Builders of packaging, handling and machine-tool axes need a compact AC servo motor with built-in position feedback. It starts, stops and reverses all day, so its rotor must be light and turn without noticeable detents. The axis must know its position after a power cut. The motor bolts to existing machines and plugs into existing drive cables. Some buyers will add a shaft seal, 30 × 45 × 7 mm, so there must be room for one. The feedback end must be exchangeable without disturbing the motor's bearings.

We are a motor maker with winding, machining, assembly and test departments, and regular suppliers of metal, plastic and rubber parts, sheet work, bearings, magnets and electronics.

| Item | Target or limit |
|---|---|
| Volume | 10,000 a year |
| Rating | 1 kW at 3000 rpm, 3.18 N m continuous |
| Peak torque; top speed | 9.54 N m; 5000 rpm |
| Drive | 400 V three-phase; 2.8 A continuous, 8.5 A peak |
| Rotor inertia | at most 2.1 × 10⁻⁴ kg m² |
| Cogging, peak to peak | at most 2% of rated torque |
| Shaft load | 686 N radial anywhere on the shaft end, 196 N axial either way |
| Bearing life | at least 20,000 h at 3000 rpm under that load |
| Feedback | absolute, 17 bits a turn, turns counted on a 3.6 V battery; 5 V, RS-485 |
| Length with shaft | at most 215 mm |
| Height above axis | at most 110 mm, without plugs |
| Sides and underside | within the flange's square |
| Mass | at most 5.2 kg |
| Surroundings | air at 0 to 40 °C; IP67 with plugs mated, except at the shaft |
| Machine side | flange 100 mm square, pilot 95 h7, four 7 mm holes on a 115 mm circle |
| Shaft end | 24 h6 × 40 mm, key 8 × 7 × 32 mm, M8 thread 16 mm deep |
| Cable plugs | MIL-DTL-5015: 18-10 for power, 20-29 for feedback |

---

## What the shaft end asks

1000 W at 314 rad/s is 3.18 N m. The worst radial load is 686 N at the tip, 60.5 mm ahead of the front bearing's middle. With 85 mm between bearings, the front one carries 686 × 145.5 / 85 = 1174 N and the rear one 488 N.

## A rotor between two limits

Torque grows with D²L and inertia nearly with D⁴L. The length limit stops a slim rotor and the inertia limit a fat one.

| Choice | Taken | Alternative | Why it loses |
|---|---|---|---|
| Rotor | 44 mm across, core 50 mm long | 36 mm across | Core grows to 75 mm, motor to 219 mm |
| | | 54 mm across, 33 mm long | Core and magnets bring inertia to about 2.4 × 10⁻⁴ kg m² |
| Cogging | two magnet rows, 7.5° apart | skewed stator slots | Oblique slots hinder needle and liners |
| Frame | extruded | die-cast | 1° of draft over 88.5 mm is 1.5 mm a side to cut from the bore |
| Front bearing | held from outside | held from inside | Rotor and flange must go in together, with the magnets pulling sideways |
| Stator | shrunk in | set screw | Pierces a sealed housing |
| Feedback | optical disc with battery-fed turn counter | resolver | Loses the turn count without power |

Inertia, in 10⁻⁴ kg m²: core 0.44, magnets 0.51, shaft 0.56, inner bearing rings 0.21, the rest 0.1; in all 1.8.

## Torque from 2.8 A

The stator has twelve slots and the rotor eight poles. The gap is (45 − 44) / 2 = 0.5 mm. Rated torque needs a gap shear of 3.18 / (2π × 0.022² × 0.05) = 21 kPa.

Each tooth carries 84 turns of 0.67 mm wire, at 2.8 / 0.353 = 7.9 A/mm². Four coils a phase take 47 m of wire, about 3.1 Ω hot, so the copper loses 3 × 2.8² × 3.1 = 73 W. Slot mouths of 2.6 mm pass a 2 mm winding needle. Epoxy fills the slots, covers the wire by at least 1 mm and carries heat to the frame.

Twelve slots and eight poles cog 24 times a turn, every 15°. Two rows half a period apart cancel the main part, and crowned magnets soften the rest. At 5000 rpm a magnet pulls outward with 0.0083 × 524² × 0.02 = 46 N. Adhesive and a 0.3 mm glass wrap hold it; ribs on the core take its torque.

## Keeping the stator tight when hot

The core is 0.11 to 0.24 mm larger than the frame's 90 mm bore. At 180 °C the bore grows by about 0.34 mm, so the stator drops in. Aluminium outgrows steel by about 0.001 mm per kelvin here, so the loosest fit grips up to 125 °C. I estimate 95 °C in service.

## Bearings and the way in

A sealed 6206 in front fixes the shaft. At 19.5 kN rating it lasts (19500 / 1174)³ × 10⁶ / (60 × 3000) = 25,000 h. The axial load is too small beside the radial one to shorten this in a C3 bearing.

The retainer stands 0.3 mm off the flange, so its three M4 screws always clamp the outer ring. At 1.2 N m they give about 4500 N. Friction on both ring faces, at 0.15, is 1350 N against 1174 N. Tightening scatter and heat can eat that margin: the hot clamp must be worked out before release, and screws added if it falls short. The retainer's bore is 45 mm across and 7 mm deep, which is the room for the shaft seal.

The rear 6203 floats against a wave washer. Its seat is a steel liner, since an aluminium seat would open by about 0.03 mm when hot. This bearing, 40 mm across, and the 44 mm rotor pass both the flange's 56 mm opening and the stator's 45 mm bore, so the complete rotor goes in from the front.

## Reading 17 bits

At the 18 mm track radius one step is 2π × 18 / 131,072 = 0.00086 mm. No stack of parts centres a disc that well. The disc is pushed true to 0.005 mm on the turning shaft and glued; the remaining error is measured and stored on the board. A picked shim sets the disc 0.5 mm from the fixed grating.

The encoder's carrier is screwed to an adapter plate, not to the bearing bracket. Another encoder needs another plate, and the bearings stay closed.

## Pieces at 10,000 a year

| Pieces | Material | Process and what it asks |
|---|---|---|
| Frame | 6063-T6 | extruded, bored, tapped: one constant section |
| Front flange, retainer, rear bracket, adapter, cover, connector box, optics carrier | A380 | die-cast: draft, rounded roots, 0.5 mm or less on most machined faces |
| 100 laminations | M400-50A | stamped from 0.5 mm strip with bonding varnish |
| Insulators; slot liners | PBT-GF30; polyester laminate | moulded; cut and folded |
| Shaft | C45 | turned, milled, ground between centres |
| Two core halves | sintered steel | pressed: one constant section, keyway included |
| Balance rings, disc hub | 7075-T6, 6061-T6 | turned |
| Bearing liner | S355 | turned; bored to size in the bracket |
| Face seal, lead bushing | NBR | compression moulded |
| Cover and box gaskets; nameplate | NBR; PET | die-cut |
| Encoder board | FR4 | four layers, soldered |

Bearings, magnets, keys, encoder glass, lamp, receptacles with their gaskets, O-rings and screws are bought.

## Leads and water

Three phase leads rise through a rubber bushing into the connector box. Spare lead coiled there lets the receptacle lift 50 mm for soldering. The earth lead ends under its own screw on the frame. Seven encoder wires loop behind the board to a latching plug, reachable with the cover held aside.

O-rings of 1.5 mm cord sit in 1.15 mm grooves, a squeeze of 23%. Flat gaskets go from 0.5 to 0.4 mm. The receptacles' screws end in blind threads.

## Order of assembly

1. Wind the stator, shrink the frame on, fit the bushing, pot.
2. Screw on rear bracket and front flange.
3. Build and balance the rotor, guide it in from the front, fit seal and retainer.
4. Fit adapter, carrier, shim, hub and disc; centre the disc.
5. Fit the board, calibrate, close the cover.
6. Fit connector box, earth and power receptacle.

To exchange the feedback end, take it off from the rear in reverse order; the new one needs centring and calibration.

## Verdicts

| Target | Verdict |
|---|---|
| 10,000 a year | not shown: the shaped housing parts come from dies and moulds, but winding and disc-centring hours must be set against capacity |
| 3.18 N m at 2.8 A | to be tested; estimate 3.4 |
| 9.54 N m at 8.5 A | to be tested; estimate 9.6 with hot magnets, almost no margin; a shortfall needs a longer core with the same turns, which also raises the voltage needed at 5000 rpm |
| 5000 rpm on 400 V | to be tested; estimate 390 V needed, which a drive on a 400 V supply may not reach; the buyer must confirm its output or field weakening |
| Inertia | met: 1.8 × 10⁻⁴ kg m² |
| Cogging | to be tested; estimate 1% |
| Shaft load | met: 23 MPa bending at the shaft's weakest section, about 70 with a notch factor of 3, against some 250 for C45 in fatigue; 4500 N of clamp against 196 N axial plus up to 95 N of washer |
| Bearing life | fatigue met: 25,000 h front, about 42,000 h rear; grease life at running heat is still to come from the bearing maker |
| Feedback, 17 bits | to be tested, once the board has its light sensor, turn counter, memory and RS-485 driver, which aren't in the model yet |
| Length | met: 194 mm |
| Height above axis | met: 95.8 mm |
| Sides and underside | met: 100 mm square |
| Mass | met: 4.6 kg |
| 0 to 40 °C | to be tested; the encoder board may reach 101 °C, so its parts must be rated for 105 °C; the JST GH plugs and sockets, good for 85 °C, must be replaced |
| IP67 | to be tested |
| Machine side and shaft end | met; pilot 94.965 to 95.000 mm |
| Cable plugs | to be tested: try mating plugs on the first motor to confirm the contact lettering |
| Seal room | met; the shaft under the seal's lip is only turned, so a motor with a seal needs it hardened and ground there |
| Exchangeable feedback | met |

Three weak spots remain. There is no sensor in the winding, so the drive must judge its heat from the current; whether existing drives can is for the buyer to answer, and if not, the winding needs a sensor. The spigots have 0.02 to 0.09 mm of play, which, with the position tolerances, can set the rotor up to 0.075 mm off centre at an end, out of a 0.5 mm gap; this holds only if turning keeps its tolerance. The power leads are soldered, so changing that receptacle takes an iron.

design.py (build123d, millimetres) builds the pieces and their assembly, and ends with product, the parts list, where each made piece names the folder of its shop programs. Its other words: bodies: what moves as one, the first standing still; joins: how the copies of a body hold; joints: a tree, each at 0 in the pose drawn; cables: drawn only; order: each copy with the way it comes from, and how far; show: about six seconds of the product at work; stands: false if it is held, hung or bolted down; mounted: what a wall, door or bench holds; in_place: wound, tied or threaded where it sits; yearly: how many are made in a year; spec: the ratings, loads, sizes and flows of such a product; drives: what moves each axis; tolerances: datums, sizes and fits that matter, by piece. Part 1 of 3:

FILE: design.py
"""1 kW AC servo motor: 100 mm flange, 400 V class, 3000 rpm, absolute encoder."""

import math
from functools import cache

from build123d import *


# ---------------------------------------------------------------- sizes
# Stations (X_...) run along the shaft from the mounting face. Round pieces are built about z.
SIDE = 100
AXIS_HEIGHT = SIDE / 2
ARM = 33  # half the width of each side, between the corner notches
STOCK = 0.5  # left on a cast face that is machined
DRAFT, CORE_DRAFT, ROOT_R = 1, 3, 0.8
LEAD_IN = 0.5
SLIP, SPIGOT_PLAY = 0.03, 0.04  # come off a pilot and off a spigot in the frame
PRESS = 0.03
CLEAR = {3: 3.4, 4: 4.5, 5: 5.5}
PITCH = {3: 0.5, 4: 0.7, 5: 0.8, 8: 1.25}
GASKET_T, GASKET_GAP = 0.5, 0.4  # free and squeezed
CORD, GROOVE_W, GROOVE_DEPTH = 1.5, 2.1, 1.15  # O-rings

# Front flange: pilot 95 h7, four holes of 7 on a circle of 115
FLANGE_T, CORNER_T, ACROSS_CORNERS, CORNER_R = 10, 4.5, 130, 10
PILOT_D, PILOT_H, PILOT_BAND = 95, 3, (-0.015, 0.02)  # h7, about the size as turned
MOUNT_PCD, MOUNT_D, MOUNT_BOSS_D = 115, 7, 12
TIE_PCD, TIE_ANGLE, TIE_CBORE_D, TIE_CBORE_DEPTH, TIE_BOSS_D = 105, 57, 9.5, 5.2, 11.5
RECESS_D = 92.5
WEB_T, SPIGOT_L, SPIGOT_WALL, GROOVE_FROM_END = 4, 6, 3.2, 1.8
FRONT_HUB_D, HUB_CHAMFER, SHOULDER_D, SHOULDER_T = 70, 2.5, 56, 2
RIB_W, FACE_BOSS_D, FACE_TAP_DEPTH = 2.5, 8, 8
BACK_POCKET, BACK_PINS, BACK_PIN_D = ((48, 15.5), (48, 31), (35.5, 31)), ((46.2, -19.5), (35, 35)), 4

# Bearings (bore, outside, width, parting of the rings); the front one lasts 25,000 h at 3000 rpm with 686 N on the shaft's tip
FRONT_BEARING, REAR_BEARING = (30, 62, 16, 40.3), (17, 40, 12, 24.4)
X_FRONT_BEARING, X_REAR_BEARING = -7.5, -94.5
X_SHOULDER = X_FRONT_BEARING - FRONT_BEARING[2]
CLIP_GROOVE_D, CLIP_GROOVE_W, CLIP_T = 28.6, 1.6, 1.5  # DIN 471 - 30
WAVE_ID, WAVE_OD, WAVE_T, WAVE_ROOM = 33, 39, 0.5, 2  # free height 3.2

# Bearing retainer; its bore is the seat of an oil seal 30 x 45 x 7, which this type doesn't have
RETAINER_D, RETAINER_T, SEAL_SEAT_D, SEAL_SEAT_DEPTH = 87, 7, 45, 7
LIP_T, LIP_BORE = 1.5, 31
FACE_PCD, FACE_ANGLE, FACE_CBORE_D, FACE_CBORE_DEPTH = 77, 30, 8, 4.2
POCKETS, POCKET_IN, POCKET_OUT, POCKET_RIB, POCKET_NARROW, POCKET_DEPTH, POCKET_DRAFT = 12, 24.3, 40, 3.6, 9.3, 3, 10
REBATE_D, REBATE_DEPTH, SEAL_FOOT_T, SEAL_BORE, SEAL_LIP_D, SEAL_LIP_T = 84, 1.5, 2.2, 88.5, 85, 0.9
NIP = 0.3  # a gap under the retainer, 0.09 at the least, so that its screws (1.2 N m) always clamp the bearing
X_RECESS = PILOT_H - RETAINER_T - NIP

# Frame
FRAME_L, TUBE_D = 88.5, 99
FIN_T, FIN_PLACES, EDGE_FIN_T, LUG_W = 2, (-18, -11, 11, 18, 25), 2.5, 9.5
FLUTE_PITCH, FLUTE_R, FLUTE_DEPTH = 2, 0.6, 0.45
TOP_FLAT_FROM = -19.5
FRONT_BORE, STATOR_D = 89, 90
TIE_TAP_DEPTH = 14
X_LEAD_SLOT, LEAD_SLOT_L, LEAD_SLOT_W = -87.5, 24, 6
BUSHING_RIM, BUSHING_SEAT, BUSHING_RIM_T, BUSHING_DEPTH, LEAD_D, LEAD_PITCH = 1.5, 1.5, 1.8, 3, 1.6, 6
X_FRAME_END = -FLANGE_T - FRAME_L
PLATE_L, PLATE_W, PLATE_T, PLATE_AT = 36, 24, 0.2, (-34.5, 4)

# Stator: 12 slots, 84 turns of 0.67 wire on each tooth, in star, wound by a needle of 2
SLOTS, STATOR_BORE, CORE_L, LAMINATION_T, X_CORE = 12, 45, 50, 0.5, -35
SHRINK, DIE_WEAR = 0.17, (-0.025, 0.07)  # 0.11 to 0.24 in all: the frame goes on at 180 C, and grips up to 125 C at the least
TOOTH_W, SLOT_OPENING, TIP_T, TOOTH_FOOT, SLOT_BOTTOM, SLOT_R = 7, 2.6, 1, 24.2, 39.5, 0.5
PEG_HOLE_D, PEG_AT, PEG_L = 2, (3.4, 41.8), 2.5
NOTCH_W, NOTCH_FLOOR = 3.2, 43  # clocks the sheets in the stack, and the stack under the lead slot
SADDLE_T, SADDLE_R, CHEEK_T, INNER_CHEEK, POST_T, POST_SPAN, POST_H, FOOT_TO = 3.5, 1.5, 1.6, (6.8, 7), 1.2, (1.5, 5), 8.5, 43.6
LINER_T, LINER_PROUD, LINER_LIP = 0.25, 2, 1.5
COIL_FROM, COIL_TO, COIL_GAP, COIL_RIDGES, RIDGE_PROUD = 25.5, 39, 1.2, 12, 0.12
# The resin's ends, as (radius, height over the core's face) from the bore to the frame; it covers the wire by 1 at least
RESIN_FRONT = ((22.8, 8.8), (33, 8.8), (34.7, 10.5), (FRONT_BORE / 2, 10.5), (FRONT_BORE / 2, 0))
RESIN_REAR = ((22.8, 8.3), (25.6, 8.3), (26, 11.8), (41, 11.8), (41.3, 7), (STATOR_D / 2, 7), (STATOR_D / 2, 0))
LAMINATIONS = round(CORE_L / LAMINATION_T)
X_CORE_END = X_CORE - CORE_L

# Shaft end 24 h6 x 40, with a key DIN 6885 A 8 x 7 x 32 and a thread M8 x 16
X_TIP, END_D, END_L = 45, 24, 40
KEY_W, KEY_H, KEY_L, KEYWAY_DEPTH, KEY_FROM_TIP, END_THREAD_DEPTH = 8, 7, 32, 4, 3, 16
KEYWAY_W = KEY_W - 0.03  # P9
COLLAR_D, CORE_SEAT_D, NECK_D, TAIL_D, HUB_SEAT_D = 36, 25, 21, 14, 8
TIP_CENTRE_D, TAIL_CENTRE_D = 10, 4
X_HUB_SEAT, X_SHAFT_END, TAIL_THREAD_DEPTH, RELIEF_DEPTH = -114.5, -121, 7.5, 0.25

# Rotor with 8 poles
POLES, ROTOR_CORE_D, MAGNET_OD, WRAP_T, KEEPER_W, KEEPER_H, RING_T, BOND = 8, 36, 43.4, 0.3, 1.5, 1, 4, 0.04
MAGNET_CROWN_R, SKEW = 12, 7.5  # crowned magnets, in two rows half a cogging period apart, keep cogging to 1% of the rated torque
CORE_KEY_W, CORE_KEY_L, CORE_KEYWAY_DEPTH, CORE_KEY_ROOM = 4, 45, 2.5, 1.8  # DIN 6885 A 4 x 4 x 45
CORE_KEYWAY_W = CORE_KEY_W - 0.03  # P9
MAGNET_PLAY, RING_PRESS = 0.2, 0.07  # at each edge of a magnet; heat takes half of the rings' grip
RING_BORE = CORE_SEAT_D + PRESS - RING_PRESS

# Rear bracket, adapter plate and the tower that they share with the cover
BRACKET_T, ADAPTER_T = 4.5, 4.5
TOWER_W, TOWER_TOP, ARM_SHORT, PLATE_ROUND_D = 41, 65.5, 22.5, 94
COVER_SCREW_AT = (44, 28.3)
REAR_HUB_D, LINER_OD, LINER_PRESS, REAR_HUB_PROUD, REAR_WALL_T, TAIL_HOLE_D = 50, 44, 0.07, 4.5, 2.5, 18
ADAPTER_PCD, ADAPTER_BOSS_D, ADAPTER_BOSS_H, ADAPTER_RING_ID = 67, 6.5, 1, 76
COVER_PILOT_D, COVER_PILOT_ID, COVER_PILOT_H = 79.4, 75, 2
LINER_PLAY = 0.01  # the floating seat is bored after the liner is pressed in
X_ADAPTER = X_FRAME_END - BRACKET_T
X_CARRIER = X_ADAPTER - ADAPTER_T
X_COVER = X_CARRIER - GASKET_GAP
BEARING_LINER_L = REAR_HUB_PROUD + X_FRAME_END - (X_REAR_BEARING - REAR_BEARING[2] - WAVE_ROOM)

# Encoder cover
COVER_L, COVER_FLANGE_T, COVER_D, FOOT_W = 39.5, 5.5, 85.5, 39
COVER_FIN_T, COVER_FIN_PITCH, COVER_FINS, COVER_FIN_TIP = 3.2, 8.7, 5, 49.3
COVER_RIB_TIP, COVER_RIB_ANGLES = 45.5, (49, 39.5, 30, -30, -39.5, -49, -58.5)
CROWN_D, CROWN_H = 72, 1.6
COVER_BORE, COVER_WALL, ROOF_T, SIDE_WALL = 80, 2.5, 5, 3
ROOF_RIB_FROM, ROOF_RIB_T = 12, 9.2  # two ribs under the roof take the receptacle's blind threads
TOWER_SEAT = TOWER_TOP - 1

# Connector box
X_BOX, BOX_W, BOX_H, BOX_R, BOX_EDGE_R, BOX_STEP, BOX_STEP_H = -76.5, 39, 23, 1.5, 1, 2, 7.5
BOX_ROOM, BOX_FLOOR, BOX_BOSS_D, BOX_WINDOW, EARTH_WINDOW_W = 31, 3, 6, (17, 5), 9.5
BOX_SCREWS, EARTH_AT = [(x, y) for x in (-3.5, 5.5) for y in (-10.3, 10.3)], 9
BOX_CORE_SQUARE, BOX_CORE_D, BOX_CORE_H = 29.5, 5, 13.5
BOX_PAD, BOX_PAD_R, BOX_PAD_GAP = (-6.5, 8.5, 13.3), 3, 0.5  # from, to, half width: it bears on the bare frame, and earths the box
BOX_STOCK = GASKET_GAP + 0.35
BOX_SEAT = TUBE_D / 2 + GASKET_GAP

# Receptacles to MIL-DTL-5015, class E (sealed insert): thread, flange, screw square, rear boss
POWER_SHELL = (28.6, 34.9, 27, 25.4)  # MS3102E18-10P, 1-1/8-18 UNEF
SIGNAL_SHELL = (31.75, 38, 29.4, 28.6)  # MS3102E20-29P, 1-1/4-18 UNEF
SHELL_FLANGE_T, BARREL_H, BARREL_LIP, BARREL_WALL, THREAD_PITCH = 2.5, 20, 2.5, 2, 25.4 / 18
SHELL_BOSS_L, INSERT_TOP, CUP_L = 6, 5, 5
X_SIGNAL, SIGNAL_HOLE_D, SHELL_TAP_DEPTH = -127.5, 29.5, 6
POWER_KEY, SIGNAL_KEY = 90, 180  # seen on the pins, the contacts are lettered clockwise from the key, as in MIL-STD-1651
POWER_PINS = {"A": (3.6, 3.6), "B": (3.6, -3.6), "C": (-3.6, -3.6), "D": (-3.6, 3.6)}
SIGNAL_RINGS = (("ABCDEFGHJKLM", 9.6, 15), ("NPRS", 4.6, -45), ("T", 0, 0))

# Earth terminal (its barrel: from, to, across) and washers (bore, outside, thickness)
EARTH_EYE_T, EARTH_BARREL, EARTH_WASHER, SPRING_WASHER, TOOTHED_WASHER = 0.8, (5, 9, 3), (4.1, 7, 1.2), (3.1, 5.6, 1), (3.2, 6, 0.5)

# Encoder, whose pieces are built with z toward the rear
HUB_D, HUB_FLANGE_D, HUB_FLANGE_T, HUB_BORE_L, HUB_NOSE = 14, 22, 1.5, 7.5, 3
DISC_D, DISC_BORE, DISC_T, TRACK_R, COUNTER_D, COUNTER_T = 42, 12, 1, 18, 18, 1.5
CARRIER_OD, CARRIER_ID, CARRIER_H, CARRIER_FLOOR, CARRIER_HOLE_D, CARRIER_GAP = 56, 48.5, 15, (9, 11.5), 24, 5
EAR_PCD, EAR_D, EAR_T, POST_PCD, POST_D, POST_TOP = 63, 8, 4, 55, 6.5, 18.5
CARRIER_PILOT_L, POST_TAP_DEPTH, HUB_REAM_SHORT = 4, 7.5, 0.6
LAMP_D, LAMP_L, LAMP_BOSS_W, GRATING_W, GRATING_T = 4.7, 4.5, 9.5, 6.5, 0.5
GRATING_PLAY, GRATING_SUNK, GRATING_RELIEF_D = 0.04, 0.4, 2
DOWEL_D, DOWEL_L, DOWEL_DEPTH, DOWEL_ANGLES, DOWEL_PLAY, DOWEL_SLOT_L = 2, 8, 5.5, (198, 342), 0.05, 2.8
SHIM, DISC_GAP = (HUB_SEAT_D + 0.1, TAIL_D, 0.5), 0.5  # the shim is picked from 0.1 to 0.9, and sets the gap over the grating to within 0.1
DISC_PLAY = 0.2  # room to push the disc true on its hub
BOARD_D, BOARD_T, BOARD_HOLE_D, BOARD_SCREW_D, BOARD_NOTCH = 64, 1.6, 13, 3.2, (5, 3)
HARNESS_AT, LAMP_PLUG_AT, PLUG_PITCH, SOCKET_H, PLUG_H = (0, 18.5), (0, -23), 1.25, 4.2, 7
X_DISC, X_BOARD = X_HUB_SEAT - SHIM[2] - HUB_BORE_L, X_CARRIER - POST_TOP
GRATING_SEAT = X_CARRIER - X_DISC - DISC_GAP - GRATING_T
LAMP_BOSS_TOP = GRATING_SEAT + GRATING_SUNK


# ---------------------------------------------------------------- sketches
def polar(r, degrees):
    return r * math.cos(math.radians(degrees)), r * math.sin(math.radians(degrees))


def turned(point, degrees):
    c, s = polar(1, degrees)
    return point[0] * c - point[1] * s, point[0] * s + point[1] * c


def circle_of(d, count, start=0):
    return [polar(d / 2, start + 360 * k / count) for k in range(count)]


def square_of(side):
    return circle_of(side * math.sqrt(2), 4, 45)


def lean(height, degrees=CORE_DRAFT):
    return height * math.tan(math.radians(degrees))


MOUNT_HOLES = circle_of(MOUNT_PCD, 4, 45)
TIE_HOLES = circle_of(TIE_PCD, 4, TIE_ANGLE)
FACE_HOLES = circle_of(FACE_PCD, 3, FACE_ANGLE)
COVER_HOLES = [turned(COVER_SCREW_AT, a) for a in range(0, 360, 90)]
ADAPTER_HOLES = circle_of(ADAPTER_PCD, 3)
EAR_HOLES = circle_of(EAR_PCD, 3)
CARRIER_HOLES = [(-x, y) for x, y in EAR_HOLES]
POST_HOLES = circle_of(POST_PCD, 3, 90)
DOWEL_HOLES = [polar(POST_PCD / 2, a) for a in DOWEL_ANGLES]
SIGNAL_PINS = {name: polar(r, SIGNAL_KEY - start - 360 * k / len(names)) for names, r, start in SIGNAL_RINGS for k, name in enumerate(names)}


def outline(corners):
    """A face from its corners, (x, y) or (x, y, radius)."""
    with BuildSketch() as sketch:
        Polygon(*[c[:2] for c in corners], align=None)
        for radius in sorted({c[2] for c in corners if len(c) > 2}):
            spots = [c[:2] for c in corners if c[2:] == (radius,)]
            fillet([v for v in sketch.vertices() if any(math.dist(s, (v.X, v.Y)) < 1e-6 for s in spots)], radius)
    return sketch.sketch


def section(corners):
    """A half section (r, z) to revolve about z."""
    return Plane.XZ * outline(corners)


def ring(inner_d, outer_d, z0, z1, edge=0.0):
    """The half section of a ring, with chamfered edges."""
    a, b, (z0, z1) = inner_d / 2, outer_d / 2, sorted((z0, z1))
    if not edge:
        return section([(a, z0), (b, z0), (b, z1), (a, z1)])
    return section([(a + edge, z0), (b - edge, z0), (b, z0 + edge), (b, z1 - edge), (b - edge, z1), (a + edge, z1), (a, z1 - edge), (a, z0 + edge)])


def disc(d, at=(0, 0)):
    with BuildSketch() as sketch:
        with Locations(at):
            Circle(d / 2)
    return sketch.sketch


def drafted(sketch, z0, z1, degrees=DRAFT):
    """The sketch at z0, extruded to z1 and narrowing on the way."""
    with BuildPart() as prism:
        extrude(Pos(0, 0, z0) * sketch, z1 - z0, dir=(0, 0, 1))
        sides = [f for f in prism.faces() if abs(f.normal_at().Z) < 1e-3]
        draft(sides, Plane((0, 0, z0), z_dir=(0, 0, z1 - z0)), degrees)
    return prism.part


def cored(sketch, mouth, floor, degrees=CORE_DRAFT):
    """A cast pocket: drafted, and rounded at its floor."""
    with BuildPart() as pocket:
        add(drafted(sketch, mouth, floor, degrees))
        fillet(pocket.faces().sort_by(Axis.Z)[-1 if floor > mouth else 0].edges(), ROOT_R)
    return pocket.part


def level_faces(part, z):
    return part.faces().filter_by(Plane.XY).filter_by_position(Axis.Z, z - 0.01, z + 0.01)


def bays(hub, rim, bosses, boss_d):
    """The pockets between a bracket's hub, its spigot, its ribs and the screws' bosses."""
    with BuildSketch() as sketch:
        Circle(rim)
        Circle(hub, mode=Mode.SUBTRACT)
        with PolarLocations(0, 3, 0, 180):
            Rectangle(SIDE, RIB_W, mode=Mode.SUBTRACT)
        with Locations(*bosses):
            Circle(boss_d / 2, mode=Mode.SUBTRACT)
        fillet(corners_of(sketch), 1.5)
    return sketch.faces()


def corners_of(sketch):
    """The vertices at which an outline still has a kink."""
    def kinked(v):
        ways = [e.tangent_at(0 if (e.position_at(0) - Vector(v)).length < 1e-6 else 1) for e in sketch.edges() if any((Vector(w) - Vector(v)).length < 1e-6 for w in e.vertices())]
        return len(ways) == 2 and abs(ways[0].dot(ways[1])) < 0.9999

    return [v for v in sketch.vertices() if kinked(v)]


def drill_point(d, depth):
    """The half section of a blind tapped hole, drawn at its major diameter, with the tap drill's room below."""
    core, floor = (d - PITCH[d]) / 2, depth + 3 * PITCH[d]
    return [(0, 0), (d / 2, 0), (d / 2, -depth), (core, -depth), (core, -floor), (0, -floor - lean(core, 20))]


@cache
def tapped_hole(d, depth):
    with BuildPart() as hole:
        revolve(section(drill_point(d, depth)), Axis.Z)
    return hole.part


def spigot_profile(d, seat, way):
    """A spigot's skin (r, z) from its end to its seat, with lead-in and O-ring groove; way: the side that it stands on."""
    r, end = (d - SPIGOT_PLAY) / 2, seat + way * SPIGOT_L
    near, far = end - way * GROOVE_FROM_END, end - way * (GROOVE_FROM_END + GROOVE_W)
    return [(r - LEAD_IN, end), (r, end - way * LEAD_IN), (r, near), (d / 2 - GROOVE_DEPTH, near), (d / 2 - GROOVE_DEPTH, far), (r, far), (r, seat)]


def cross_outline():
    with BuildSketch() as sketch:
        for angle in (0, 90):
            RectangleRounded(SIDE, 2 * ARM, 1.5, rotation=angle)
    return sketch.sketch


def tower_outline():
    with BuildSketch() as sketch:
        RectangleRounded(TOWER_W, TOWER_TOP, 2, align=(Align.CENTER, Align.MIN))
    return sketch.sketch


@cache
def plate_outline():
    """Adapter, gasket and cover flange: the cross, less the four lugs where the bracket's screws sit."""
    with BuildSketch() as sketch:
        Circle(PLATE_ROUND_D / 2)
        for angle in range(0, 360, 90):
            short = TOWER_W / 2 if angle == 90 else ARM_SHORT
            far = (SIDE / 2, -short) if angle == 90 else (SIDE / 2, -short, 2)
            add(outline([(0, -short), far, (SIDE / 2, ARM, 2), (0, ARM)]), rotation=angle)
        add(tower_outline())
        fillet(corners_of(sketch), 2)
    return sketch.sketch


@cache
def cover_room_outline():
    with BuildSketch() as sketch:
        Circle(COVER_BORE / 2)
        half, top, bottom = TOWER_W / 2 - SIDE_WALL, TOWER_SEAT - ROOF_T + STOCK, SIDE_WALL - SIDE / 2
        rib = TOWER_SEAT - ROOF_RIB_T
        side = [(half, bottom, 2.5), (half, rib, 2.5), (ROOF_RIB_FROM, rib, 1.5), (ROOF_RIB_FROM, top, 2.5)]
        add(outline(side + [(-x, y, r) for x, y, r in side[::-1]]))
        fillet(corners_of(sketch), 4)
    return sketch.sketch


def box_window():
    """Lets the motor leads up, and the earth terminal down onto the frame."""
    back, step, front = X_LEAD_SLOT - X_BOX - BOX_WINDOW[1] / 2, X_LEAD_SLOT - X_BOX + BOX_WINDOW[1] / 2, EARTH_AT + EARTH_WINDOW_W / 2
    side = [(back, BOX_WINDOW[0] / 2, 2), (step, BOX_WINDOW[0] / 2, 2), (step, EARTH_WINDOW_W / 2, 1.5), (front, EARTH_WINDOW_W / 2, 4)]
    return outline([(x, -y, r) for x, y, r in side] + side[::-1])


def box_pad(gap=0.0):
    start, end, half = BOX_PAD
    return outline([(x, y, BOX_PAD_R + gap) for x, y in ((start - gap, -half - gap), (end + gap, -half - gap), (end + gap, half + gap), (start - gap, half + gap))])


def box_outline(step=BOX_STEP):
    with BuildSketch() as sketch:
        with Locations((step / 2, 0)):
            RectangleRounded(BOX_W + step, BOX_W, BOX_R)
    return sketch.sketch


# ---------------------------------------------------------------- housing
@cache
def cast_front_flange():
    with BuildSketch() as square:
        Rectangle(SIDE, SIDE)
        Circle(ACROSS_CORNERS / 2, mode=Mode.INTERSECT)
        fillet(square.vertices(), CORNER_R)
    with BuildSketch() as back:
        add(cross_outline())
        for angle in (45, 135):
            SlotCenterToCenter(MOUNT_PCD, MOUNT_BOSS_D, rotation=angle)
        with Locations(*TIE_HOLES):
            Circle(TIE_BOSS_D / 2)
        fillet(corners_of(back), 1)
    top, floor, web = PILOT_H + STOCK, X_RECESS + STOCK, X_RECESS - WEB_T
    rim, end, hub = -FLANGE_T - SPIGOT_L, X_SHOULDER - SHOULDER_T, FRONT_HUB_D / 2
    pilot, spigot, seat = PILOT_D / 2 + STOCK, FRONT_BORE / 2 + STOCK, FRONT_BEARING[1] / 2 - 0.3
    inner, recess, hole = FRONT_BORE / 2 - SPIGOT_WALL, RECESS_D / 2 - STOCK, SHOULDER_D / 2 - STOCK
    with BuildPart() as casting:
        add(drafted(square.sketch, STOCK, -CORNER_T))
        add(drafted(back.sketch, STOCK, -FLANGE_T - STOCK))
        revolve(section([(0, top), (pilot, top), (pilot + lean(PILOT_H), STOCK), (spigot + 1.5, -FLANGE_T - STOCK), (spigot + lean(SPIGOT_L), -FLANGE_T - STOCK, 0.6), (spigot, rim), (0, rim)]), Axis.Z)
        # Hub, and the cored ring round it
        revolve(section([(0, rim), (hub + lean(rim - end), rim), (hub, end + HUB_CHAMFER), (hub - HUB_CHAMFER, end), (0, end)]), Axis.Z)
        for bay in bays(hub + lean(rim - end) + 0.2, inner, FACE_HOLES, FACE_BOSS_D):
            add(cored(bay, rim, web), mode=Mode.SUBTRACT)
        # The corners are cored from the back, and so are the screw holes
        with PolarLocations(0, 4):
            for pocket in (outline([(x, y, 1.5) for x, y in BACK_POCKET]), *(disc(BACK_PIN_D, at) for at in BACK_PINS)):
                add(cored(pocket, -FLANGE_T - STOCK, X_RECESS + STOCK), mode=Mode.SUBTRACT)
        for at in MOUNT_HOLES:
            add(drafted(disc(MOUNT_D - STOCK, at), -FLANGE_T - STOCK, STOCK, CORE_DRAFT), mode=Mode.SUBTRACT)
        for at in TIE_HOLES:
            add(drafted(disc(TIE_CBORE_D - STOCK, at), STOCK, STOCK - TIE_CBORE_DEPTH, CORE_DRAFT), mode=Mode.SUBTRACT)
            add(drafted(disc(CLEAR[5] - STOCK, at), -FLANGE_T - STOCK, STOCK - TIE_CBORE_DEPTH, CORE_DRAFT), mode=Mode.SUBTRACT)
        # Recess and bearing seat, as cored
        revolve(section([(0, top), (recess, top), (recess - lean(top - floor), floor, 0.8), (seat, floor), (seat - lean(floor - X_SHOULDER, 2), X_SHOULDER + STOCK, 0.8),
                         (hole, X_SHOULDER + STOCK), (hole - lean(SHOULDER_T), end), (0, end)]), Axis.Z, mode=Mode.SUBTRACT)
    return casting.part


def make_front_flange():
    pilot, recess, seat, far = (PILOT_D - 0.02) / 2, RECESS_D / 2, FRONT_BEARING[1] / 2, ACROSS_CORNERS
    end = X_SHOULDER - SHOULDER_T
    with BuildPart() as flange:
        add(cast_front_flange())
        # Mounting face, pilot, recess and bearing seat
        revolve(section([(far, 0), (pilot, 0), (pilot, PILOT_H - 0.3), (pilot - 0.3, PILOT_H), (recess + 0.3, PILOT_H), (recess, PILOT_H - 0.3), (recess, X_RECESS),
                         (seat + LEAD_IN, X_RECESS), (seat, X_RECESS - LEAD_IN), (seat, X_SHOULDER), (SHOULDER_D / 2, X_SHOULDER), (SHOULDER_D / 2, end - 1),
                         (0, end - 1), (0, PILOT_H + 1), (far, PILOT_H + 1)]), Axis.Z, mode=Mode.SUBTRACT)
        # Spigot and the frame's seat
        revolve(section([*spigot_profile(FRONT_BORE, -FLANGE_T, -1), (far, -FLANGE_T), (far, -FLANGE_T - SPIGOT_L)]), Axis.Z, mode=Mode.SUBTRACT)
        with Locations(*MOUNT_HOLES):
            Hole(MOUNT_D / 2)
        with Locations(*TIE_HOLES):
            CounterBoreHole(CLEAR[5] / 2, TIE_CBORE_D / 2, TIE_CBORE_DEPTH)
        with Locations(*[(x, y, X_RECESS) for x, y in FACE_HOLES]):
            add(tapped_hole(4, FACE_TAP_DEPTH), mode=Mode.SUBTRACT)
    return flange.part


def pocket_outline(narrow):
    """A pocket about +x. A narrow one (1 or -1) runs beside the rib on that side, and leaves the boss of a screw standing."""
    half = 180 / POCKETS
    apex = POCKET_RIB / 2 / math.sin(math.radians(half))
    with BuildSketch() as sketch:
        Circle(POCKET_OUT)
        Circle(POCKET_IN, mode=Mode.SUBTRACT)
        if narrow:
            with Locations(turned((SIDE / 2, -narrow * (POCKET_RIB + POCKET_NARROW) / 2), narrow * half)):
                Rectangle(SIDE, POCKET_NARROW, rotation=narrow * half, mode=Mode.INTERSECT)
        else:
            Polygon((apex, 0), (apex + SIDE, -lean(SIDE, half)), (apex + SIDE, lean(SIDE, half)), align=None, mode=Mode.INTERSECT)
        fillet([v for v in corners_of(sketch) if math.hypot(v.X, v.Y) > POCKET_OUT - 0.01], 2)
        fillet(corners_of(sketch), 1.5)
    return sketch.sketch


@cache
def cast_bearing_retainer():
    """z = 0 is the pocketed face."""
    rim, seat, lip = RETAINER_D / 2 + 0.3, SEAL_SEAT_D / 2 - 0.3, LIP_BORE / 2 - STOCK
    back, nose, spigot = -RETAINER_T - 0.3, X_FRONT_BEARING - PILOT_H - STOCK, FRONT_BEARING[1] / 2 + STOCK
    floor, under = -SEAL_SEAT_DEPTH + STOCK, -SEAL_SEAT_DEPTH - LIP_T
    with BuildPart() as casting:
        revolve(section([(seat, 0), (rim, 0), (rim + lean(-back, 2), back), (spigot + lean(back - nose), back, ROOT_R), (spigot, nose), (SHOULDER_D / 2, nose),
                         (SHOULDER_D / 2 - lean(under - nose), under, 0.8), (lip - 0.1, under), (lip, floor), (seat - lean(-floor), floor, 0.8)]), Axis.Z)
        for k, narrow in enumerate((1, 0, 0, -1)):
            with PolarLocations(0, len(FACE_HOLES), FACE_ANGLE + 360 * (k + 0.5) / POCKETS):
                add(cored(pocket_outline(narrow), 0, -POCKET_DEPTH, POCKET_DRAFT), mode=Mode.SUBTRACT)
    return casting.part


def make_bearing_retainer():
    rim, spigot, nose = RETAINER_D / 2, (FRONT_BEARING[1] - 2 * SLIP) / 2, X_FRONT_BEARING - PILOT_H
    rebate = REBATE_DEPTH - RETAINER_T
    with BuildPart() as retainer:
        add(cast_bearing_retainer())
        # Rim, the seal's rebate, and the spigot that bears on the outer ring
        revolve(section([(rim, 1), (rim, rebate + 0.3), (rim - 0.3, rebate), (REBATE_D / 2, rebate), (REBATE_D / 2, -RETAINER_T), (spigot, -RETAINER_T), (spigot, nose + LEAD_IN),
                         (spigot - LEAD_IN, nose), (0, nose), (0, nose - 1), (SIDE, nose - 1), (SIDE, 1)]), Axis.Z, mode=Mode.SUBTRACT)
        revolve(section([(0, 0), (SEAL_SEAT_D / 2 + 0.3, 0), (SEAL_SEAT_D / 2, -0.3), (SEAL_SEAT_D / 2, -SEAL_SEAT_DEPTH), (LIP_BORE / 2, -SEAL_SEAT_DEPTH),
                         (LIP_BORE / 2, nose), (0, nose)]), Axis.Z, mode=Mode.SUBTRACT)
        with Locations(*FACE_HOLES):
            CounterBoreHole(CLEAR[4] / 2, FACE_CBORE_D / 2, FACE_CBORE_DEPTH)
    return retainer.part


def make_face_seal():
    """Its foot is squeezed between the retainer's rebate and the floor of the recess; its lip folds in and grips the rim."""
    foot, inner, outer, top = REBATE_D / 2 + 0.3, SEAL_BORE / 2, RECESS_D / 2, PILOT_H - X_RECESS - 0.1
    with BuildPart() as seal:
        revolve(section([(foot, 0), (outer, 0, 0.6), (outer, top), (SEAL_LIP_D / 2, top), (SEAL_LIP_D / 2, top - SEAL_LIP_T), (inner, top - SEAL_LIP_T),
                         (inner, SEAL_FOOT_T), (foot, SEAL_FOOT_T)]), Axis.Z)
    return seal.part


@cache
def frame_profile():
    """The extruded section: the same in each quarter turn, but for the flat top."""
    edge, tube = SIDE / 2, TUBE_D / 2
    flutes = lambda count: [FLUTE_PITCH * k for k in range(1, count + 1)]
    out = FLUTE_R - FLUTE_DEPTH
    with BuildSketch() as corner_walls:
        add(outline([(20, -ARM), (edge, -ARM, 0.8), (edge, LUG_W - ARM, 0.8), (20, LUG_W - ARM)]))
        add(outline([(20, ARM - EDGE_FIN_T), (edge, ARM - EDGE_FIN_T, 1), (edge, ARM, 1), (20, ARM)]))
        with Locations(*[(edge + out, along - ARM - 0.25) for along in flutes(4)], *[(edge - along, side * (ARM + out)) for along in flutes(6) for side in (1, -1)]):
            Circle(FLUTE_R, mode=Mode.SUBTRACT)
    with BuildSketch() as profile:
        Circle(tube)
        for angle in range(0, 360, 90):
            add(corner_walls.sketch, rotation=angle)
            for place in FIN_PLACES:
                if angle != 90 or -place < TOP_FLAT_FROM:
                    with Locations(turned((edge - 10, place), angle)):
                        SlotOverall(20, FIN_T, rotation=angle)
        add(outline([(TOP_FLAT_FROM, 0), (ARM - LUG_W, 0), (ARM - LUG_W, tube), (TOP_FLAT_FROM, tube, 0.4)]))
        roots = [v for v in profile.vertices() if abs(math.hypot(v.X, v.Y) - tube) < 1e-6 and 15 < min(abs(v.X), abs(v.Y)) < ARM - 0.1]
        fillet(roots, 0.8)
        Circle(FRONT_BORE / 2 - STOCK, mode=Mode.SUBTRACT)
        with Locations(*TIE_HOLES):
            Circle((5 - PITCH[5]) / 2, mode=Mode.SUBTRACT)
    return profile.sketch


def make_frame():
    """z = 0 is the front end."""
    front, rear, step = FRONT_BORE / 2, STATOR_D / 2, X_CORE + FLANGE_T
    top = Plane((0, TUBE_D / 2, X_BOX + FLANGE_T), x_dir=(0, 0, 1), z_dir=(0, 1, 0))
    with BuildPart() as frame:
        extrude(frame_profile(), -FRAME_L)
        revolve(section([(0, 0), (front + LEAD_IN, 0), (front, -1), (front, step), (rear, step), (rear, 1 - FRAME_L), (rear + LEAD_IN, -FRAME_L), (0, -FRAME_L)]), Axis.Z, mode=Mode.SUBTRACT)
        with Locations(*[(x, y, z) for x, y in TIE_HOLES for z in (-TIE_TAP_DEPTH / 2, TIE_TAP_DEPTH / 2 - FRAME_L)]):
            Cylinder(5 / 2, TIE_TAP_DEPTH, mode=Mode.SUBTRACT)
        # Lead slot with the bushing's seat, and the threads for box and earth
        with BuildSketch(top):
            with Locations((X_LEAD_SLOT - X_BOX, 0)):
                SlotOverall(LEAD_SLOT_L + 2 * BUSHING_RIM, LEAD_SLOT_W + 2 * BUSHING_RIM, rotation=90)
        extrude(amount=-BUSHING_SEAT, mode=Mode.SUBTRACT)
        with BuildSketch(top):
            with Locations((X_LEAD_SLOT - X_BOX, 0)):
                SlotOverall(LEAD_SLOT_L, LEAD_SLOT_W, rotation=90)
            with Locations(*BOX_SCREWS):
                Circle(3 / 2)
            with Locations((EARTH_AT, 0)):
                Circle(4 / 2)
        extrude(amount=-10, mode=Mode.SUBTRACT)
    return frame.part


def make_lead_bushing():
    """Grips the three motor leads in the frame's slot; the box squeezes its rim. z = 0 is the rim's seat."""
    with BuildPart() as bushing:
        with BuildSketch():
            SlotOverall(LEAD_SLOT_L + 2 * BUSHING_RIM - 0.6, LEAD_SLOT_W + 2 * BUSHING_RIM - 0.6, rotation=90)
        extrude(amount=BUSHING_RIM_T)
        with BuildSketch():
            SlotOverall(LEAD_SLOT_L, LEAD_SLOT_W, rotation=90)
        extrude(amount=BUSHING_SEAT - BUSHING_DEPTH)
        fillet(bushing.faces().sort_by(Axis.Z)[0].edges(), 0.5)
        with GridLocations(0, LEAD_PITCH, 1, 3):
            Hole(LEAD_D / 2)
    return bushing.part


def make_nameplate():
    with BuildPart() as plate:
        with BuildSketch():
            RectangleRounded(PLATE_L, PLATE_W, 1)
        extrude(amount=PLATE_T)
    return plate.part


REAR_SEAT_FLOOR = REAR_HUB_PROUD - BEARING_LINER_L
REAR_HUB_END = REAR_SEAT_FLOOR - REAR_WALL_T


@cache
def cast_rear_bracket():
    """z = 0 is the frame's seat."""
    with BuildSketch() as plate:
        add(cross_outline())
        Circle(TUBE_D / 2)
        add(tower_outline())
        fillet(corners_of(plate), 2)
    back, hub, seat = -BRACKET_T - STOCK, REAR_HUB_D / 2, LINER_OD / 2 - 0.3
    spigot, inner, hole = STATOR_D / 2 + STOCK, STATOR_D / 2 - SPIGOT_WALL, TAIL_HOLE_D / 2 - STOCK
    floor, web = REAR_SEAT_FLOOR + STOCK, -1
    with BuildPart() as casting:
        add(drafted(plate.sketch, STOCK, back))
        revolve(section([(0, SPIGOT_L), (spigot, SPIGOT_L), (spigot + lean(SPIGOT_L), STOCK, 0.6),
                         (spigot + 1.5, STOCK), (spigot, back), (hub + STOCK + lean(back - REAR_HUB_END), back, 0.6), (hub + STOCK, REAR_HUB_END), (0, REAR_HUB_END)]), Axis.Z)
        # The ribs are low, to leave room for the winding
        revolve(section([(0, SPIGOT_L), (0, REAR_HUB_PROUD), (hub, REAR_HUB_PROUD), (hub + 0.2, ADAPTER_BOSS_H, 0.6), (inner - 0.3, ADAPTER_BOSS_H, 0.6), (inner, SPIGOT_L)]), Axis.Z, mode=Mode.SUBTRACT)
        for bay in bays(hub + ROOT_R + 0.1, inner - ROOT_R - 0.2, ADAPTER_HOLES, ADAPTER_BOSS_D):
            add(cored(bay, ADAPTER_BOSS_H, web), mode=Mode.SUBTRACT)
        revolve(section([(0, REAR_HUB_PROUD), (seat, REAR_HUB_PROUD), (seat - lean(BEARING_LINER_L, 2.5), floor, 0.8), (hole, floor), (hole - lean(REAR_WALL_T), REAR_HUB_END), (0, REAR_HUB_END)]), Axis.Z, mode=Mode.SUBTRACT)
    return casting.part


def make_rear_bracket():
    seat, pilot, far = LINER_OD / 2, (REAR_HUB_D - SLIP) / 2, SIDE
    with BuildPart() as bracket:
        add(cast_rear_bracket())
        revolve(section([*spigot_profile(STATOR_D, 0, 1), (far, 0), (far, SPIGOT_L)]), Axis.Z, mode=Mode.SUBTRACT)
        revolve(section([(0, REAR_HUB_PROUD), (seat + LEAD_IN, REAR_HUB_PROUD), (seat, REAR_HUB_PROUD - LEAD_IN), (seat, REAR_SEAT_FLOOR), (TAIL_HOLE_D / 2, REAR_SEAT_FLOOR),
                         (TAIL_HOLE_D / 2, REAR_HUB_END), (0, REAR_HUB_END)]), Axis.Z, mode=Mode.SUBTRACT)
        # The pilot that centres adapter and encoder on the bearing
        revolve(section([(pilot - 0.3, REAR_HUB_END), (pilot, REAR_HUB_END + 0.3), (pilot, -BRACKET_T), (far, -BRACKET_T), (far, REAR_HUB_END)]), Axis.Z, mode=Mode.SUBTRACT)
        with Locations(*TIE_HOLES):
            Hole(CLEAR[5] / 2)
        with Locations(*COVER_HOLES, *ADAPTER_HOLES):
            Hole(3 / 2)
    return bracket.part


def make_bearing_liner():
    with BuildPart() as liner:
        revolve(ring(REAR_BEARING[1] + LINER_PLAY, LINER_OD + LINER_PRESS, 0, BEARING_LINER_L, LEAD_IN), Axis.Z)
    return liner.part


@cache
def cast_adapter_plate():
    """z = 0 is the bracket's face."""
    back, top, bore = -ADAPTER_T - STOCK, -ADAPTER_T - COVER_PILOT_H, REAR_HUB_D / 2 - STOCK
    inner, outer = COVER_PILOT_ID / 2 - STOCK, COVER_PILOT_D / 2 + STOCK
    with BuildPart() as casting:
        add(drafted(plate_outline(), STOCK, back))
        revolve(section([(inner - 0.1, back), (outer + 0.1, back), (outer, top), (inner, top)]), Axis.Z)
        revolve(section([(0, STOCK), (bore - lean(STOCK - back), STOCK), (bore, back), (0, back)]), Axis.Z, mode=Mode.SUBTRACT)
    return casting.part


def make_adapter_plate():
    bore, pilot, top, far = REAR_HUB_D / 2, COVER_PILOT_D / 2, -ADAPTER_T - COVER_PILOT_H, SIDE
    groove = ADAPTER_RING_ID + CORD
    with BuildPart() as plate:
        add(cast_adapter_plate())
        revolve(section([(far, 1), (far, 0), (bore + LEAD_IN, 0), (bore, -LEAD_IN), (bore, -ADAPTER_T), (COVER_PILOT_ID / 2, -ADAPTER_T), (COVER_PILOT_ID / 2, top), (0, top), (0, 1)]), Axis.Z, mode=Mode.SUBTRACT)
        revolve(section([(pilot - LEAD_IN, top), (pilot, top + LEAD_IN), (pilot, -ADAPTER_T), (far, -ADAPTER_T), (far, top)]), Axis.Z, mode=Mode.SUBTRACT)
        revolve(ring(groove - GROOVE_W, groove + GROOVE_W, -GROOVE_DEPTH, 0), Axis.Z, mode=Mode.SUBTRACT)
        with Locations(*COVER_HOLES, *ADAPTER_HOLES):
            Hole(CLEAR[3] / 2)
        with Locations(*CARRIER_HOLES):
            Hole(3 / 2)
    return plate.part


def make_cover_gasket():
    with BuildPart() as gasket:
        with BuildSketch():
            add(plate_outline())
            add(cover_room_outline(), mode=Mode.SUBTRACT)
            with Locations(*COVER_HOLES):
                Circle(CLEAR[3] / 2, mode=Mode.SUBTRACT)
        extrude(amount=GASKET_T)
    return gasket.part


@cache
def cover_body_outline():
    half, foot, bottom = TOWER_W / 2 - 0.3, FOOT_W / 2, 0.3 - SIDE / 2
    with BuildSketch() as sketch:
        Circle(COVER_D / 2)
        add(outline([(-half, 0), (half, 0), (half, TOWER_TOP - 0.2, 2), (-half, TOWER_TOP - 0.2, 2)]))
        add(outline([(-foot, 0), (-foot, bottom, 2), (foot, bottom, 2), (foot, 0)]))
        fillet([v for v in corners_of(sketch) if v.Y > 0], 3)
        with GridLocations(0, COVER_FIN_PITCH, 1, COVER_FINS):
            SlotOverall(2 * COVER_FIN_TIP, COVER_FIN_T)
        for angle in (*COVER_RIB_ANGLES, *(180 - a for a in COVER_RIB_ANGLES)):
            with Locations(polar(COVER_RIB_TIP - 5, angle)):
                SlotOverall(10, COVER_FIN_T, rotation=angle)
        fillet(corners_of(sketch), 0.6)
    return sketch.sketch


@cache
def cast_encoder_cover():
    """z = 0 is the gasket's face."""
    crown, under = CROWN_D / 2, COVER_WALL - COVER_L
    with BuildPart() as casting:
        add(drafted(plate_outline(), STOCK, -COVER_FLANGE_T))
        add(drafted(cover_body_outline(), -COVER_FLANGE_T, -COVER_L))
        fillet(casting.faces().sort_by(Axis.Z)[0].edges(), 0.7)
        revolve(section([(0, -COVER_L), (crown, -COVER_L), (crown - 2 * CROWN_H, -COVER_L - CROWN_H), (0, -COVER_L - CROWN_H)]), Axis.Z)
        add(drafted(cover_room_outline(), STOCK, under, 1.6), mode=Mode.SUBTRACT)
        fillet(level_faces(casting, under).edges(), 1)
        revolve(section([(0, under), (crown - 1, under), (crown - 1 - 2 * CROWN_H, under - CROWN_H), (0, under - CROWN_H)]), Axis.Z, mode=Mode.SUBTRACT)
    return casting.part


def make_encoder_cover():
    roof = Plane((0, TOWER_SEAT, X_SIGNAL - X_COVER), x_dir=(0, 0, 1), z_dir=(0, 1, 0))
    with BuildPart() as cover:
        add(cast_encoder_cover())
        split(bisect_by=Plane.XY, keep=Keep.BOTTOM)
        split(bisect_by=roof, keep=Keep.BOTTOM)
        with Locations(*COVER_HOLES):
            Hole(CLEAR[3] / 2)
        with BuildSketch(roof):
            Circle(SIGNAL_HOLE_D / 2)
        extrude(amount=-ROOF_RIB_T - 2, mode=Mode.SUBTRACT)
        with Locations(roof), Locations(*square_of(SIGNAL_SHELL[2])):
            add(tapped_hole(3, SHELL_TAP_DEPTH), mode=Mode.SUBTRACT)
    return cover.part


@cache
def cast_connector_box():
    """z = 0 is the gasket's face; x runs toward the flange."""
    top = BOX_H + STOCK
    with BuildSketch() as room:
        Rectangle(BOX_ROOM, BOX_ROOM)
        with Locations(*square_of(POWER_SHELL[2])):
            Circle(BOX_BOSS_D / 2, mode=Mode.SUBTRACT)
        fillet(room.vertices(), 2)
    root, step, foot = BOX_W / 2 - BOX_R, BOX_W / 2 + BOX_STEP, -BOX_STOCK
    shoulder = section([(root, top), (root, BOX_STEP_H + BOX_STEP), (step, BOX_STEP_H, 3), (step + 0.5, 0), (step + 0.5, top)])
    with BuildPart() as casting:
        add(drafted(box_outline(), foot, top))
        extrude(shoulder, BOX_W, both=True, mode=Mode.SUBTRACT)
        add(drafted(box_outline(0), foot, top))
        fillet(casting.faces().sort_by(Axis.Z)[-1].edges(), BOX_EDGE_R)
        add(cored(room.sketch, top, BOX_FLOOR, 2.2), mode=Mode.SUBTRACT)
        for at in square_of(BOX_CORE_SQUARE):
            add(cored(disc(BOX_CORE_D, at), foot, BOX_CORE_H), mode=Mode.SUBTRACT)
        add(drafted(box_window(), BOX_FLOOR, foot, CORE_DRAFT), mode=Mode.SUBTRACT)
    return casting.part


def make_connector_box():
    with BuildPart() as box:
        add(cast_connector_box())
        split(bisect_by=Plane.XY.offset(-GASKET_GAP), keep=Keep.TOP)
        split(bisect_by=Plane.XY.offset(BOX_H), keep=Keep.BOTTOM)
        # The gasket's rebate round the pad
        with BuildSketch():
            Rectangle(SIDE, SIDE)
            add(box_pad(), mode=Mode.SUBTRACT)
        extrude(amount=-GASKET_GAP, mode=Mode.SUBTRACT)
        with Locations(*BOX_SCREWS):
            Hole(CLEAR[3] / 2)
        with Locations(*[(x, y, BOX_H) for x, y in square_of(POWER_SHELL[2])]):
            add(tapped_hole(3, SHELL_TAP_DEPTH), mode=Mode.SUBTRACT)
    return box.part


def make_box_gasket():
    with BuildPart() as gasket:
        with BuildSketch() as sheet:
            add(box_outline())
            add(box_window(), mode=Mode.SUBTRACT)
            add(box_pad(BOX_PAD_GAP), mode=Mode.SUBTRACT)
            fillet(corners_of(sheet), 0.5)
        extrude(amount=GASKET_T)
    return gasket.part


# ---------------------------------------------------------------- stator
HALF_SLOT = 180 / SLOTS


def slot_corners(reach=2.0):
    """One slot, to the right of the tooth that stands on +y; its mouth reaches so far into the bore."""
    bore = math.sqrt((STATOR_BORE / 2) ** 2 - (SLOT_OPENING / 2) ** 2)
    side = [turned((-SLOT_OPENING / 2, y), -HALF_SLOT) for y in (bore - reach, bore + TIP_T)] + [(TOOTH_W / 2, TOOTH_FOOT), (TOOTH_W / 2, SLOT_BOTTOM)]
    other = [turned((-x, y), -2 * HALF_SLOT) for x, y in side[::-1]]
    corners = [*side, (lean(SLOT_BOTTOM, HALF_SLOT), SLOT_BOTTOM), *other]
    return [corners[0], *[(x, y, SLOT_R) for x, y in corners[1:-1]], corners[-1]]


PEG_HOLES = [turned((side * PEG_AT[0], PEG_AT[1]), 360 * k / SLOTS) for k in range(SLOTS) for side in (1, -1)]


def notch_corners():
    half, top = NOTCH_W / 2, STATOR_D / 2 + 0.8
    return [(-half, NOTCH_FLOOR, 0.3), (half, NOTCH_FLOOR, 0.3), (half, top, 0.3), (-half, top, 0.3)]


def make_stator_lamination():
    with BuildPart() as lamination:
        with BuildSketch():
            Circle((STATOR_D + SHRINK) / 2)
            Circle(STATOR_BORE / 2, mode=Mode.SUBTRACT)
            with PolarLocations(0, SLOTS):
                add(outline(slot_corners()), mode=Mode.SUBTRACT)
            with Locations(*PEG_HOLES):
                Circle(PEG_HOLE_D / 2, mode=Mode.SUBTRACT)
            add(outline(notch_corners()), mode=Mode.SUBTRACT)
        extrude(amount=LAMINATION_T)
    return lamination.part


@cache
def make_tooth_insulator():
    """Lies on the end of the tooth that stands on +y; the leads leave beside and between its two posts."""
    half, inner, post = TOOTH_W / 2, COIL_FROM - 0.2, SLOT_BOTTOM + 0.05
    block = lambda x0, x1, y0, y1: outline([(x0, y0, 0.4), (x1, y0, 0.4), (x1, y1, 0.4), (x0, y1, 0.4)])
    saddle = outline([(-half, 0), (half, 0), (half - 0.02, SADDLE_T, SADDLE_R), (0.02 - half, SADDLE_T, SADDLE_R)])
    with BuildPart() as insulator:
        extrude(Plane.XZ.offset(CHEEK_T / 2 - inner) * saddle, inner - post - CHEEK_T)
        add(drafted(block(-INNER_CHEEK[0] / 2, INNER_CHEEK[0] / 2, inner - CHEEK_T, inner), 0, INNER_CHEEK[1]))
        add(drafted(block(-POST_SPAN[1] - 1.5, POST_SPAN[1] + 1.5, post, FOOT_TO), 0, SADDLE_R))
        for side in (1, -1):
            add(drafted(block(*sorted(side * x for x in POST_SPAN), post, post + POST_T), 0, POST_H))
            add(drafted(disc(PEG_HOLE_D - 0.1, (side * PEG_AT[0], PEG_AT[1])), 0, -PEG_L))
    return insulator.part

def liner_corners(inset):
    """The film's skin, so far in from the slot's wall; the slot stands on +y. Its lips cover the tooth shoes."""
    tip = slot_corners()[1]
    shoe = math.degrees(math.atan2(tip[1] - TOOTH_FOOT, tip[0] - TOOTH_W / 2))
    foot, radius = (TOOTH_W / 2 + inset, TOOTH_FOOT + lean(inset, (90 + shoe) / 2)), SLOT_R + 0.05 - inset
    lip = turned((LINER_LIP, inset), shoe)
    side = [turned((TOOTH_W / 2 + lip[0], TOOTH_FOOT + lip[1]), HALF_SLOT), *[(*turned(p, HALF_SLOT), radius) for p in (foot, (foot[0], SLOT_BOTTOM - inset))]]
    return [*side, (0, (SLOT_BOTTOM - inset) / math.cos(math.radians(HALF_SLOT)), radius), *[(-x, *rest) for x, *rest in side[::-1]]]


@cache
def make_slot_liner():
    with BuildPart() as liner:
        extrude(outline(liner_corners(0) + liner_corners(LINER_T)[::-1]), CORE_L / 2 + LINER_PROUD, both=True)
    return liner.part


def coil_build(y):
    """How thick the winding lies, y from the axis."""
    return lean(y, HALF_SLOT) - COIL_GAP - TOOTH_W / 2 - LINER_T


def make_coil():
    """Wound round the tooth that stands on +y, over liners and insulators."""
    bend, x, z = SADDLE_R + LINER_T, TOOTH_W / 2 - SADDLE_R, CORE_L / 2 + SADDLE_T - SADDLE_R - LINER_T
    rows = [COIL_FROM + (COIL_TO - COIL_FROM) * k / COIL_RIDGES for k in range(COIL_RIDGES + 1)]
    with BuildSketch() as turns:
        with BuildLine():
            Polyline((bend + coil_build(COIL_FROM) - 0.2, COIL_FROM), (bend, COIL_FROM), (bend, COIL_TO), (bend + coil_build(COIL_TO) - 0.2, COIL_TO))
            for a, b in zip(rows, rows[1:]):
                SagittaArc((bend + coil_build(b) - 0.2, b), (bend + coil_build(a) - 0.2, a), 0.3)
        make_face()
    with BuildPart() as coil:
        for angle, (cx, cz), run in ((0, (x, -z), 2 * z), (-90, (x, z), 2 * x), (-180, (-x, z), 2 * z), (-270, (-x, -z), 2 * x)):
            start = Location((cx, 0, cz), (0, angle, 0))
            extrude(start * turns.sketch, run)
            revolve(start * turns.sketch, Axis((cx, 0, cz), (0, 1, 0)), 90)
    return coil.part


def make_stator_potting():
    """Resin, cast under vacuum in the frame, round a mandrel and with the threads plugged. It fills the slots and their mouths, and buries end turns, jumpers and star point."""
    half, bend = CORE_L / 2, SADDLE_R + LINER_T + coil_build(COIL_TO) + RIDGE_PROUD
    with BuildPart() as winding:
        with BuildSketch(Plane.XZ.offset(-COIL_TO)):
            RectangleRounded(TOOTH_W + 2 * (bend - SADDLE_R), CORE_L + 2 * (SADDLE_T - SADDLE_R - LINER_T + bend), bend)
        extrude(amount=COIL_TO - COIL_FROM, taper=HALF_SLOT)
    with BuildSketch() as passages:
        with PolarLocations(0, SLOTS):
            add(outline(slot_corners()))
        add(outline(notch_corners()))
        Circle(STATOR_D / 2, mode=Mode.INTERSECT)
        Circle(STATOR_BORE / 2, mode=Mode.SUBTRACT)
    with BuildPart() as resin:
        for way, end in ((1, RESIN_FRONT), (-1, RESIN_REAR)):
            revolve(section([(r, way * (half + height)) for r, height in ((STATOR_BORE / 2, 0), *end)]), Axis.Z)
        extrude(passages.sketch, half, both=True)
        with PolarLocations(0, SLOTS):
            add(winding.part, mode=Mode.SUBTRACT)
            add(make_slot_liner(), rotation=(0, 0, HALF_SLOT), mode=Mode.SUBTRACT)
            with Locations((0, 0, half), Location((0, 0, -half), (0, 180, 0))):
                add(make_tooth_insulator(), mode=Mode.SUBTRACT)
    return resin.solids().sort_by(SortBy.VOLUME)[-1]


# ---------------------------------------------------------------- rotor
X_COLLAR_END, X_SEAT_END = X_CORE + RING_T, X_CORE_END - RING_T
X_TAIL = X_REAR_BEARING - REAR_BEARING[2]
X_KEY, X_CORE_MIDDLE = X_TIP - KEY_FROM_TIP - KEY_L / 2, X_CORE - CORE_L / 2
KEYWAYS = [(END_D, X_KEY, KEY_L, KEYWAY_W, KEYWAY_DEPTH), (CORE_SEAT_D, X_CORE_MIDDLE, CORE_KEY_L, CORE_KEYWAY_W, CORE_KEYWAY_DEPTH)]
JOURNAL_FIT = 0.01  # m5
FRONT_JOURNAL, REAR_JOURNAL = FRONT_BEARING[0] + JOURNAL_FIT, REAR_BEARING[0] + JOURNAL_FIT
CORE_JOURNAL, HUB_JOURNAL = CORE_SEAT_D + PRESS, HUB_SEAT_D - 0.02
# Root diameter, from and to: the circlip's groove, and a relief at each ground shoulder
FRONT_GROOVES = [(CLIP_GROOVE_D, X_FRONT_BEARING, X_FRONT_BEARING + CLIP_GROOVE_W), (FRONT_BEARING[0] - 2 * RELIEF_DEPTH, X_SHOULDER, X_SHOULDER + CLIP_GROOVE_W)]
REAR_GROOVES = [(d - 2 * RELIEF_DEPTH, x, x - CLIP_GROOVE_W) for d, x in ((HUB_SEAT_D, X_HUB_SEAT), (REAR_BEARING[0], X_REAR_BEARING), (CORE_SEAT_D, X_COLLAR_END))]


def shaft_front(stock=0.0):
    """(r, z) from the tip to the collar, with stock on what is ground."""
    end, journal, free, shoulder = END_D / 2 + stock, FRONT_JOURNAL / 2 + stock, FRONT_BEARING[0] / 2 - 0.05, X_TIP - END_L
    return [(END_D / 2 - 1, X_TIP), (end, X_TIP - 1 - stock), (end, shoulder, 1), (free - 1, shoulder), (free, shoulder - 1), (free, X_FRONT_BEARING + 1), (journal, X_FRONT_BEARING + 0.5),
            (journal, X_SHOULDER), (COLLAR_D / 2, X_SHOULDER), (COLLAR_D / 2, X_COLLAR_END)]


def shaft_rear(stock=0.0):
    """(r, z) from the encoder's end to the collar."""
    profile = []
    for d, start, shoulder, next_d in ((HUB_JOURNAL, X_SHAFT_END, X_HUB_SEAT, TAIL_D), (REAR_JOURNAL, X_TAIL - 1, X_REAR_BEARING, NECK_D), (CORE_JOURNAL, X_SEAT_END - 1.5, X_COLLAR_END, COLLAR_D)):
        profile += [(profile[-1][0], start)] if profile else []
        profile += [(d / 2 - LEAD_IN, start), (d / 2 + stock, start + 2 * (LEAD_IN + stock)), (d / 2 + stock, shoulder), (next_d / 2, shoulder)]
    return profile


def make_shaft():
    with BuildPart() as shaft:
        revolve(section([(0, X_TIP), *shaft_front(), *shaft_rear()[-2::-1], (0, X_SHAFT_END)]), Axis.Z)
        for root, start, end in FRONT_GROOVES + REAR_GROOVES:
            revolve(ring(root, COLLAR_D, start, end), Axis.Z, mode=Mode.SUBTRACT)
        for d, middle, length, width, depth in KEYWAYS:
            with BuildSketch(Plane((d / 2 - depth, 0, middle), x_dir=(0, 0, 1), z_dir=(1, 0, 0))):
                SlotOverall(length, width)
            extrude(amount=depth + 1, mode=Mode.SUBTRACT)
        with Locations((0, 0, X_TIP)):
            add(tapped_hole(8, END_THREAD_DEPTH), mode=Mode.SUBTRACT)
            CounterSinkHole(1, TIP_CENTRE_D / 2, 1, 60)
        with Locations(Location((0, 0, X_SHAFT_END), (180, 0, 0))):
            add(tapped_hole(3, TAIL_THREAD_DEPTH), mode=Mode.SUBTRACT)
            CounterSinkHole(1, TAIL_CENTRE_D / 2, 1, 60)
    return shaft.part


def rotor_core_outline():
    with BuildSketch() as sketch:
        Circle(ROTOR_CORE_D / 2)
        with PolarLocations(ROTOR_CORE_D / 2, POLES, 180 / POLES + SKEW / 2):
            RectangleRounded(2 * KEEPER_H, KEEPER_W, 0.3)
    return sketch.sketch


def core_keyway():
    return outline([(x, y * (CORE_KEY_W + 0.06) / 2, 0.4) for x, y in ((0, -1), (CORE_SEAT_D / 2 + CORE_KEY_ROOM, -1), (CORE_SEAT_D / 2 + CORE_KEY_ROOM, 1), (0, 1))])


def make_rotor_core():
    """One of two halves; its keepers space the magnets and take their torque. One pole stands half the skew from the keyway, and the rear half is turned over."""
    with BuildPart() as core:
        extrude(rotor_core_outline(), CORE_L / 2)
        Hole(CORE_SEAT_D / 2)
        chamfer(core.edges().filter_by(GeomType.CIRCLE).filter_by(lambda e: abs(e.radius - CORE_SEAT_D / 2) < 0.01), LEAD_IN)
        extrude(core_keyway(), CORE_L / 2, mode=Mode.SUBTRACT)
    return core.part


def make_magnet():
    with BuildPart() as magnet:
        with BuildSketch():
            with Locations((MAGNET_OD / 2 - MAGNET_CROWN_R, 0)):
                Circle(MAGNET_CROWN_R)
            Circle(ROTOR_CORE_D / 2 + BOND, mode=Mode.SUBTRACT)
            apex = (KEEPER_W / 2 + MAGNET_PLAY) / math.sin(math.pi / POLES)
            Polygon((apex, 0), (apex + SIDE, -lean(SIDE, 180 / POLES)), (apex + SIDE, lean(SIDE, 180 / POLES)), align=None, mode=Mode.INTERSECT)
        extrude(amount=CORE_L / 2 - 2 * MAGNET_PLAY)
    return magnet.part


def make_magnet_wrap():
    # Its epoxy fills the valleys between the crowns
    with BuildPart() as wrap:
        revolve(ring(MAGNET_OD, MAGNET_OD + 2 * WRAP_T, -RING_T / 2, CORE_L + RING_T / 2), Axis.Z)
    return wrap.part


def make_balance_ring():
    with BuildPart() as balance:
        revolve(ring(RING_BORE, MAGNET_OD, 0, RING_T, LEAD_IN), Axis.Z)
    return balance.part


def make_key(width, height, length):
    with BuildPart() as key:
        with BuildSketch():
            SlotOverall(length, width)
        extrude(amount=height)
        chamfer(key.edges().filter_by(Plane.XY), 0.3)
    return key.part
